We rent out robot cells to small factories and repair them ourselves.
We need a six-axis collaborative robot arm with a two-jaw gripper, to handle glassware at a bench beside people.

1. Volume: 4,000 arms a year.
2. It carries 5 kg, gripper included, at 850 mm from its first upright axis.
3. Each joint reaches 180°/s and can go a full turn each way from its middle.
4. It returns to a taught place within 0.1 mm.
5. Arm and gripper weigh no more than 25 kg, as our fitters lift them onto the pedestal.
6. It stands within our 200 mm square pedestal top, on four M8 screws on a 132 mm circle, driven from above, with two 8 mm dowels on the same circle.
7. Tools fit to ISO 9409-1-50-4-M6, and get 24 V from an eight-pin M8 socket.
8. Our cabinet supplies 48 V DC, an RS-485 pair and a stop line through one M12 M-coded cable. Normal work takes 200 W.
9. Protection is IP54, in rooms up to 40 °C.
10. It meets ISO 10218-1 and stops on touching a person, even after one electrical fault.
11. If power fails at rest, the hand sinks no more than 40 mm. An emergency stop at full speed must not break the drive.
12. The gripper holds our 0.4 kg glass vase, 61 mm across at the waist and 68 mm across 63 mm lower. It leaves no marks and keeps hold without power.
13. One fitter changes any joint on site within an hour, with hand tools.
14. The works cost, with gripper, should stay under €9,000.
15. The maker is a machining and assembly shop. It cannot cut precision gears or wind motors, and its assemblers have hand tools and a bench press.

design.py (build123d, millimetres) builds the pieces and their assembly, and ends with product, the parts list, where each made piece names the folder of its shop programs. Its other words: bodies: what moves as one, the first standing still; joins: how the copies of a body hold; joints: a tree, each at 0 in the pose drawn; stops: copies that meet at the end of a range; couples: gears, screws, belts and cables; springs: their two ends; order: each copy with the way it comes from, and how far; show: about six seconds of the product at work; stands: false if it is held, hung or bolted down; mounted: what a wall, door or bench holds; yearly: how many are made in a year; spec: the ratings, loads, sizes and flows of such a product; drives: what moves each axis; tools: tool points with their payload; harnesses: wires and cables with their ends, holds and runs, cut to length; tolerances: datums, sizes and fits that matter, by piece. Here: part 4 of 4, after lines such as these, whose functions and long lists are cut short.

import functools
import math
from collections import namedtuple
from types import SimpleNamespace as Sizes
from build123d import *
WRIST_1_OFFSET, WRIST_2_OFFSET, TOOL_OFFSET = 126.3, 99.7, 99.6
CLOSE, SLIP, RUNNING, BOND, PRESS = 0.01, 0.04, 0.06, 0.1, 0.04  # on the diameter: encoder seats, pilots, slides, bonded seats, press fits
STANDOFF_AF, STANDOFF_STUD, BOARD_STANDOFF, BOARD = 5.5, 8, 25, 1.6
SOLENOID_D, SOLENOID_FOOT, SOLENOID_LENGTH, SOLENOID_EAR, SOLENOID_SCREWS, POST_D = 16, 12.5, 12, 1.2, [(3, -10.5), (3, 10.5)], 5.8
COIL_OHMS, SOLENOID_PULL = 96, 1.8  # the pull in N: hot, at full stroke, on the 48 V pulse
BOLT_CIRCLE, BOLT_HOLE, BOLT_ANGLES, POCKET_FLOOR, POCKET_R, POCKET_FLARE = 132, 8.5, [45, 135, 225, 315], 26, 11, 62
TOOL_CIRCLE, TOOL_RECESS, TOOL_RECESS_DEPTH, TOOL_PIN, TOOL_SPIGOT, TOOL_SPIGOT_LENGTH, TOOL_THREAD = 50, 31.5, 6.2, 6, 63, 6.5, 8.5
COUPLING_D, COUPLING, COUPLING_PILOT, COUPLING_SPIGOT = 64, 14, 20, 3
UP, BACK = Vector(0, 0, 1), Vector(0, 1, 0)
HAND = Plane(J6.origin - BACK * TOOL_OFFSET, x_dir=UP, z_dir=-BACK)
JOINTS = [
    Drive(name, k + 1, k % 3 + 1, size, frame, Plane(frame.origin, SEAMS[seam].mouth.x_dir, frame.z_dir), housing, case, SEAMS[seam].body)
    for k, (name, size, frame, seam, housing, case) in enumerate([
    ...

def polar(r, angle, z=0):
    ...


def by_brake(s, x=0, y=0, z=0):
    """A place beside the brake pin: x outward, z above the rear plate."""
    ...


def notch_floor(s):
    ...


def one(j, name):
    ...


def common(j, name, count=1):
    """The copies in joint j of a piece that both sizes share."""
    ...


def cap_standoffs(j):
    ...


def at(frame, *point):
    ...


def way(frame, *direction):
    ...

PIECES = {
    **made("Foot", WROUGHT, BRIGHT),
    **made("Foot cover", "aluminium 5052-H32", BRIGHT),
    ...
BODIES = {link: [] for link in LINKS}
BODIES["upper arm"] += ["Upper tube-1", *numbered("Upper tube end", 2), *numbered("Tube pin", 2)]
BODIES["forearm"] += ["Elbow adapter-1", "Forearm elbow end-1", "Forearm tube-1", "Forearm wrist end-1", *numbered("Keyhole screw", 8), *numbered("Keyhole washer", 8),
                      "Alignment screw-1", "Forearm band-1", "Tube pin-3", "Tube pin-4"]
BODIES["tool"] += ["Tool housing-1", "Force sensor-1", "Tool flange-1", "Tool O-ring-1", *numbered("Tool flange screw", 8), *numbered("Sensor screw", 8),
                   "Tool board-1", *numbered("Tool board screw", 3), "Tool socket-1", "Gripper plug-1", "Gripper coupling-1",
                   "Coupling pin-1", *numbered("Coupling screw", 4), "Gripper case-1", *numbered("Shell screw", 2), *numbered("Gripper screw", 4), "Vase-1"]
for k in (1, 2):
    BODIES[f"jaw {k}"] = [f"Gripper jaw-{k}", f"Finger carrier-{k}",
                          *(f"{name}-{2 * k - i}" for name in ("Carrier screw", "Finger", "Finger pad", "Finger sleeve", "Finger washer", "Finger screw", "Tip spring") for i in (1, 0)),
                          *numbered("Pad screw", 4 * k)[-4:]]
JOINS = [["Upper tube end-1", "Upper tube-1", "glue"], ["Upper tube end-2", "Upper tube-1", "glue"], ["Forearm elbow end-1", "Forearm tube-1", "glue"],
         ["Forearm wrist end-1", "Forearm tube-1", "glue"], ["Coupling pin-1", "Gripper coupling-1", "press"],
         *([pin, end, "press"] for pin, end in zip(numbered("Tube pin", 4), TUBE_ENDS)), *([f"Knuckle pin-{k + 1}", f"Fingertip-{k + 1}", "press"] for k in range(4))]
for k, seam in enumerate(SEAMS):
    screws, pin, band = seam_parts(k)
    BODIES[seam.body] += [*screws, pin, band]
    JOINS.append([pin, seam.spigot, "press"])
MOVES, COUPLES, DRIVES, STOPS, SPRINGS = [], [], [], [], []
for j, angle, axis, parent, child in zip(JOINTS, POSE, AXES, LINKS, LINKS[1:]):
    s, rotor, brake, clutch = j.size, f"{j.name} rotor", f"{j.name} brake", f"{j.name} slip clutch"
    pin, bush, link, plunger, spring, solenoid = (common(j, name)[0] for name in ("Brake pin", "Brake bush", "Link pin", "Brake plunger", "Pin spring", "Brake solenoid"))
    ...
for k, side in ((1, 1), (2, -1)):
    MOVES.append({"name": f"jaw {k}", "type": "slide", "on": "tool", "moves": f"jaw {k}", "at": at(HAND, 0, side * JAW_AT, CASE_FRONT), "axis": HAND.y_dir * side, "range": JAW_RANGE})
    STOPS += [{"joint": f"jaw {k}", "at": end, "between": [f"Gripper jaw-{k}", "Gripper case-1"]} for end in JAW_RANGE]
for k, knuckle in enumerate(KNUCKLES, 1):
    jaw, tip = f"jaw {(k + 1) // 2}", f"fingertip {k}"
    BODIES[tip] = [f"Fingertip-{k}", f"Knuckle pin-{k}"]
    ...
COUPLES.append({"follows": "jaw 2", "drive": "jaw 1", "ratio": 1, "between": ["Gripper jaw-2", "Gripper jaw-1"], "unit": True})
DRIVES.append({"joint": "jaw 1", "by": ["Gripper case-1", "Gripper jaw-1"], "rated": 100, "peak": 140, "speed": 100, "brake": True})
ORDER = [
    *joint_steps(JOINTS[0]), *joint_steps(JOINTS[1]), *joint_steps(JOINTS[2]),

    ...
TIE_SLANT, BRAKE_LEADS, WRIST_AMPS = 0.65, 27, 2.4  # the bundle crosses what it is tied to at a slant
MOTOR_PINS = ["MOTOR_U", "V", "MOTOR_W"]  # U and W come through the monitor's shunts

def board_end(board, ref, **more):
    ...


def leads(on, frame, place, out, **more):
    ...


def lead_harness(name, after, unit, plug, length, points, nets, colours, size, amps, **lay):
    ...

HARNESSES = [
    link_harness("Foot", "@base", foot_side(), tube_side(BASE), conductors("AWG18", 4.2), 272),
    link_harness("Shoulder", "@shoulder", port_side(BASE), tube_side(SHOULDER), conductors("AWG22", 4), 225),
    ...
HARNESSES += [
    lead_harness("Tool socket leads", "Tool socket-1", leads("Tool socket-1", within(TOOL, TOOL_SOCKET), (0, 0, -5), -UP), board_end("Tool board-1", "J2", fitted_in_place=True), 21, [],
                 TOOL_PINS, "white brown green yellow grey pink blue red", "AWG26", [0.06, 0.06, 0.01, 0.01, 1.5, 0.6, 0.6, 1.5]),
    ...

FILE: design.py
for j in JOINTS:
    s, board = j.size, one(j, "drive board")
    rise = [polar(notch_floor(s) + 3, s.lead_angle, z) for z in (s.deck + 2, s.board_top)]
    HARNESSES += [
        lead_harness(f"{j.name} motor leads", one(j, "stator"),
                     leads(one(j, "stator"), j.frame, polar(s.winding_d / 2, s.lead_angle, s.stack_top + s.end_turns[1] / 2), polar(1, s.lead_angle, 0.3), row=way(j.frame, polar(1, s.lead_angle + 90))),
                     board_end(board, "J5", after=cap_standoffs(j)[0]), s.wiring.motor_length,
                     [at(j.frame, p) for p in (*rise, *((x, y, s.board_top + z) for x, y, z in s.wiring.motor_way))],
                     MOTOR_PINS, "brown black grey", s.wiring.motor, [s.rating.amps] * 3, dressed=True),
        lead_harness(f"{j.name} brake leads", f"@{j.name} board", leads(*common(j, "Brake solenoid"), j.frame, by_brake(s, 4, 0, SOLENOID_FOOT + SOLENOID_LENGTH), UP),
                     board_end(board, "J6"), BRAKE_LEADS, [at(j.frame, by_brake(s, 4, 0, BOARD_STANDOFF + 7))], ["ARMED", "BRAKE"], "red yellow", "AWG26", [12 / COIL_OHMS] * 2),
    ]

# On both sides of the ISO 9409-1 face, the pin's hole is held in position to the face and its register
PIN_HOLE = {"d": TOOL_PIN, "size": "H7", "position": 0.02}
TOLERANCES = {
    "Tool flange": {"datums": [(-TOOL_CIRCLE / 2, 0, -TOOL_OFFSET), (0, TOOL_RECESS / 2, TOOL_RECESS_DEPTH / 2 - TOOL_OFFSET)],
                    "features": [{"at": (TOOL_CIRCLE / 2, 0, TOOL_RECESS_DEPTH / 2 - TOOL_OFFSET), **PIN_HOLE}]},
    "Gripper coupling": {"datums": [(-TOOL_CIRCLE / 2, 0, 0), (0, (TOOL_RECESS - SLIP) / 2, -COUPLING_SPIGOT / 2)],
                         "features": [{"at": (TOOL_CIRCLE / 2, 0, COUPLING / 2), **PIN_HOLE}]},
}

product = {
    "name": "Six-axis collaborative arm, 5 kg",
    "yearly": 4000,
    "pieces": PIECES,
    "bodies": BODIES,
    "joins": JOINS,
    "joints": MOVES,
    "couples": COUPLES,
    "stops": STOPS,
    "springs": SPRINGS,
    "drives": DRIVES,
    "harnesses": HARNESSES,
    "tools": [{"on": "Tool flange-1", "at": HAND.origin, "payload_kg": 5}],
    "tolerances": TOLERANCES,
    "order": ORDER,
    "stands": False,
    "mounted": ["Foot-1"],
    "show": [
        {"move": {"shoulder": -25, "elbow": -10, "wrist 1": 35}, "seconds": 0.6},
        {"move": {"base": 180, "shoulder": 20, "elbow": 40, "wrist 1": -32.5, "wrist 3": -27.5}, "seconds": 1.4},
        {"move": {"wrist 2": 60, "wrist 3": 80}, "seconds": 0.8},
        {"move": {"base": -180, "shoulder": -20, "elbow": 65, "wrist 1": -45, "wrist 2": 0, "wrist 3": 0}, "seconds": 2.4},
        {"move": {"base": 0, "shoulder": 0, "elbow": 0, "wrist 1": 0}, "seconds": 1.4},
    ],
    "spec": {"grams": 21900, "volts": 48, "watts": 200, "ip": 54, "mates": [["Foot-1", f"PCD {BOLT_CIRCLE}"], ["Tool flange-1", f"PCD {TOOL_CIRCLE}"]]},
}
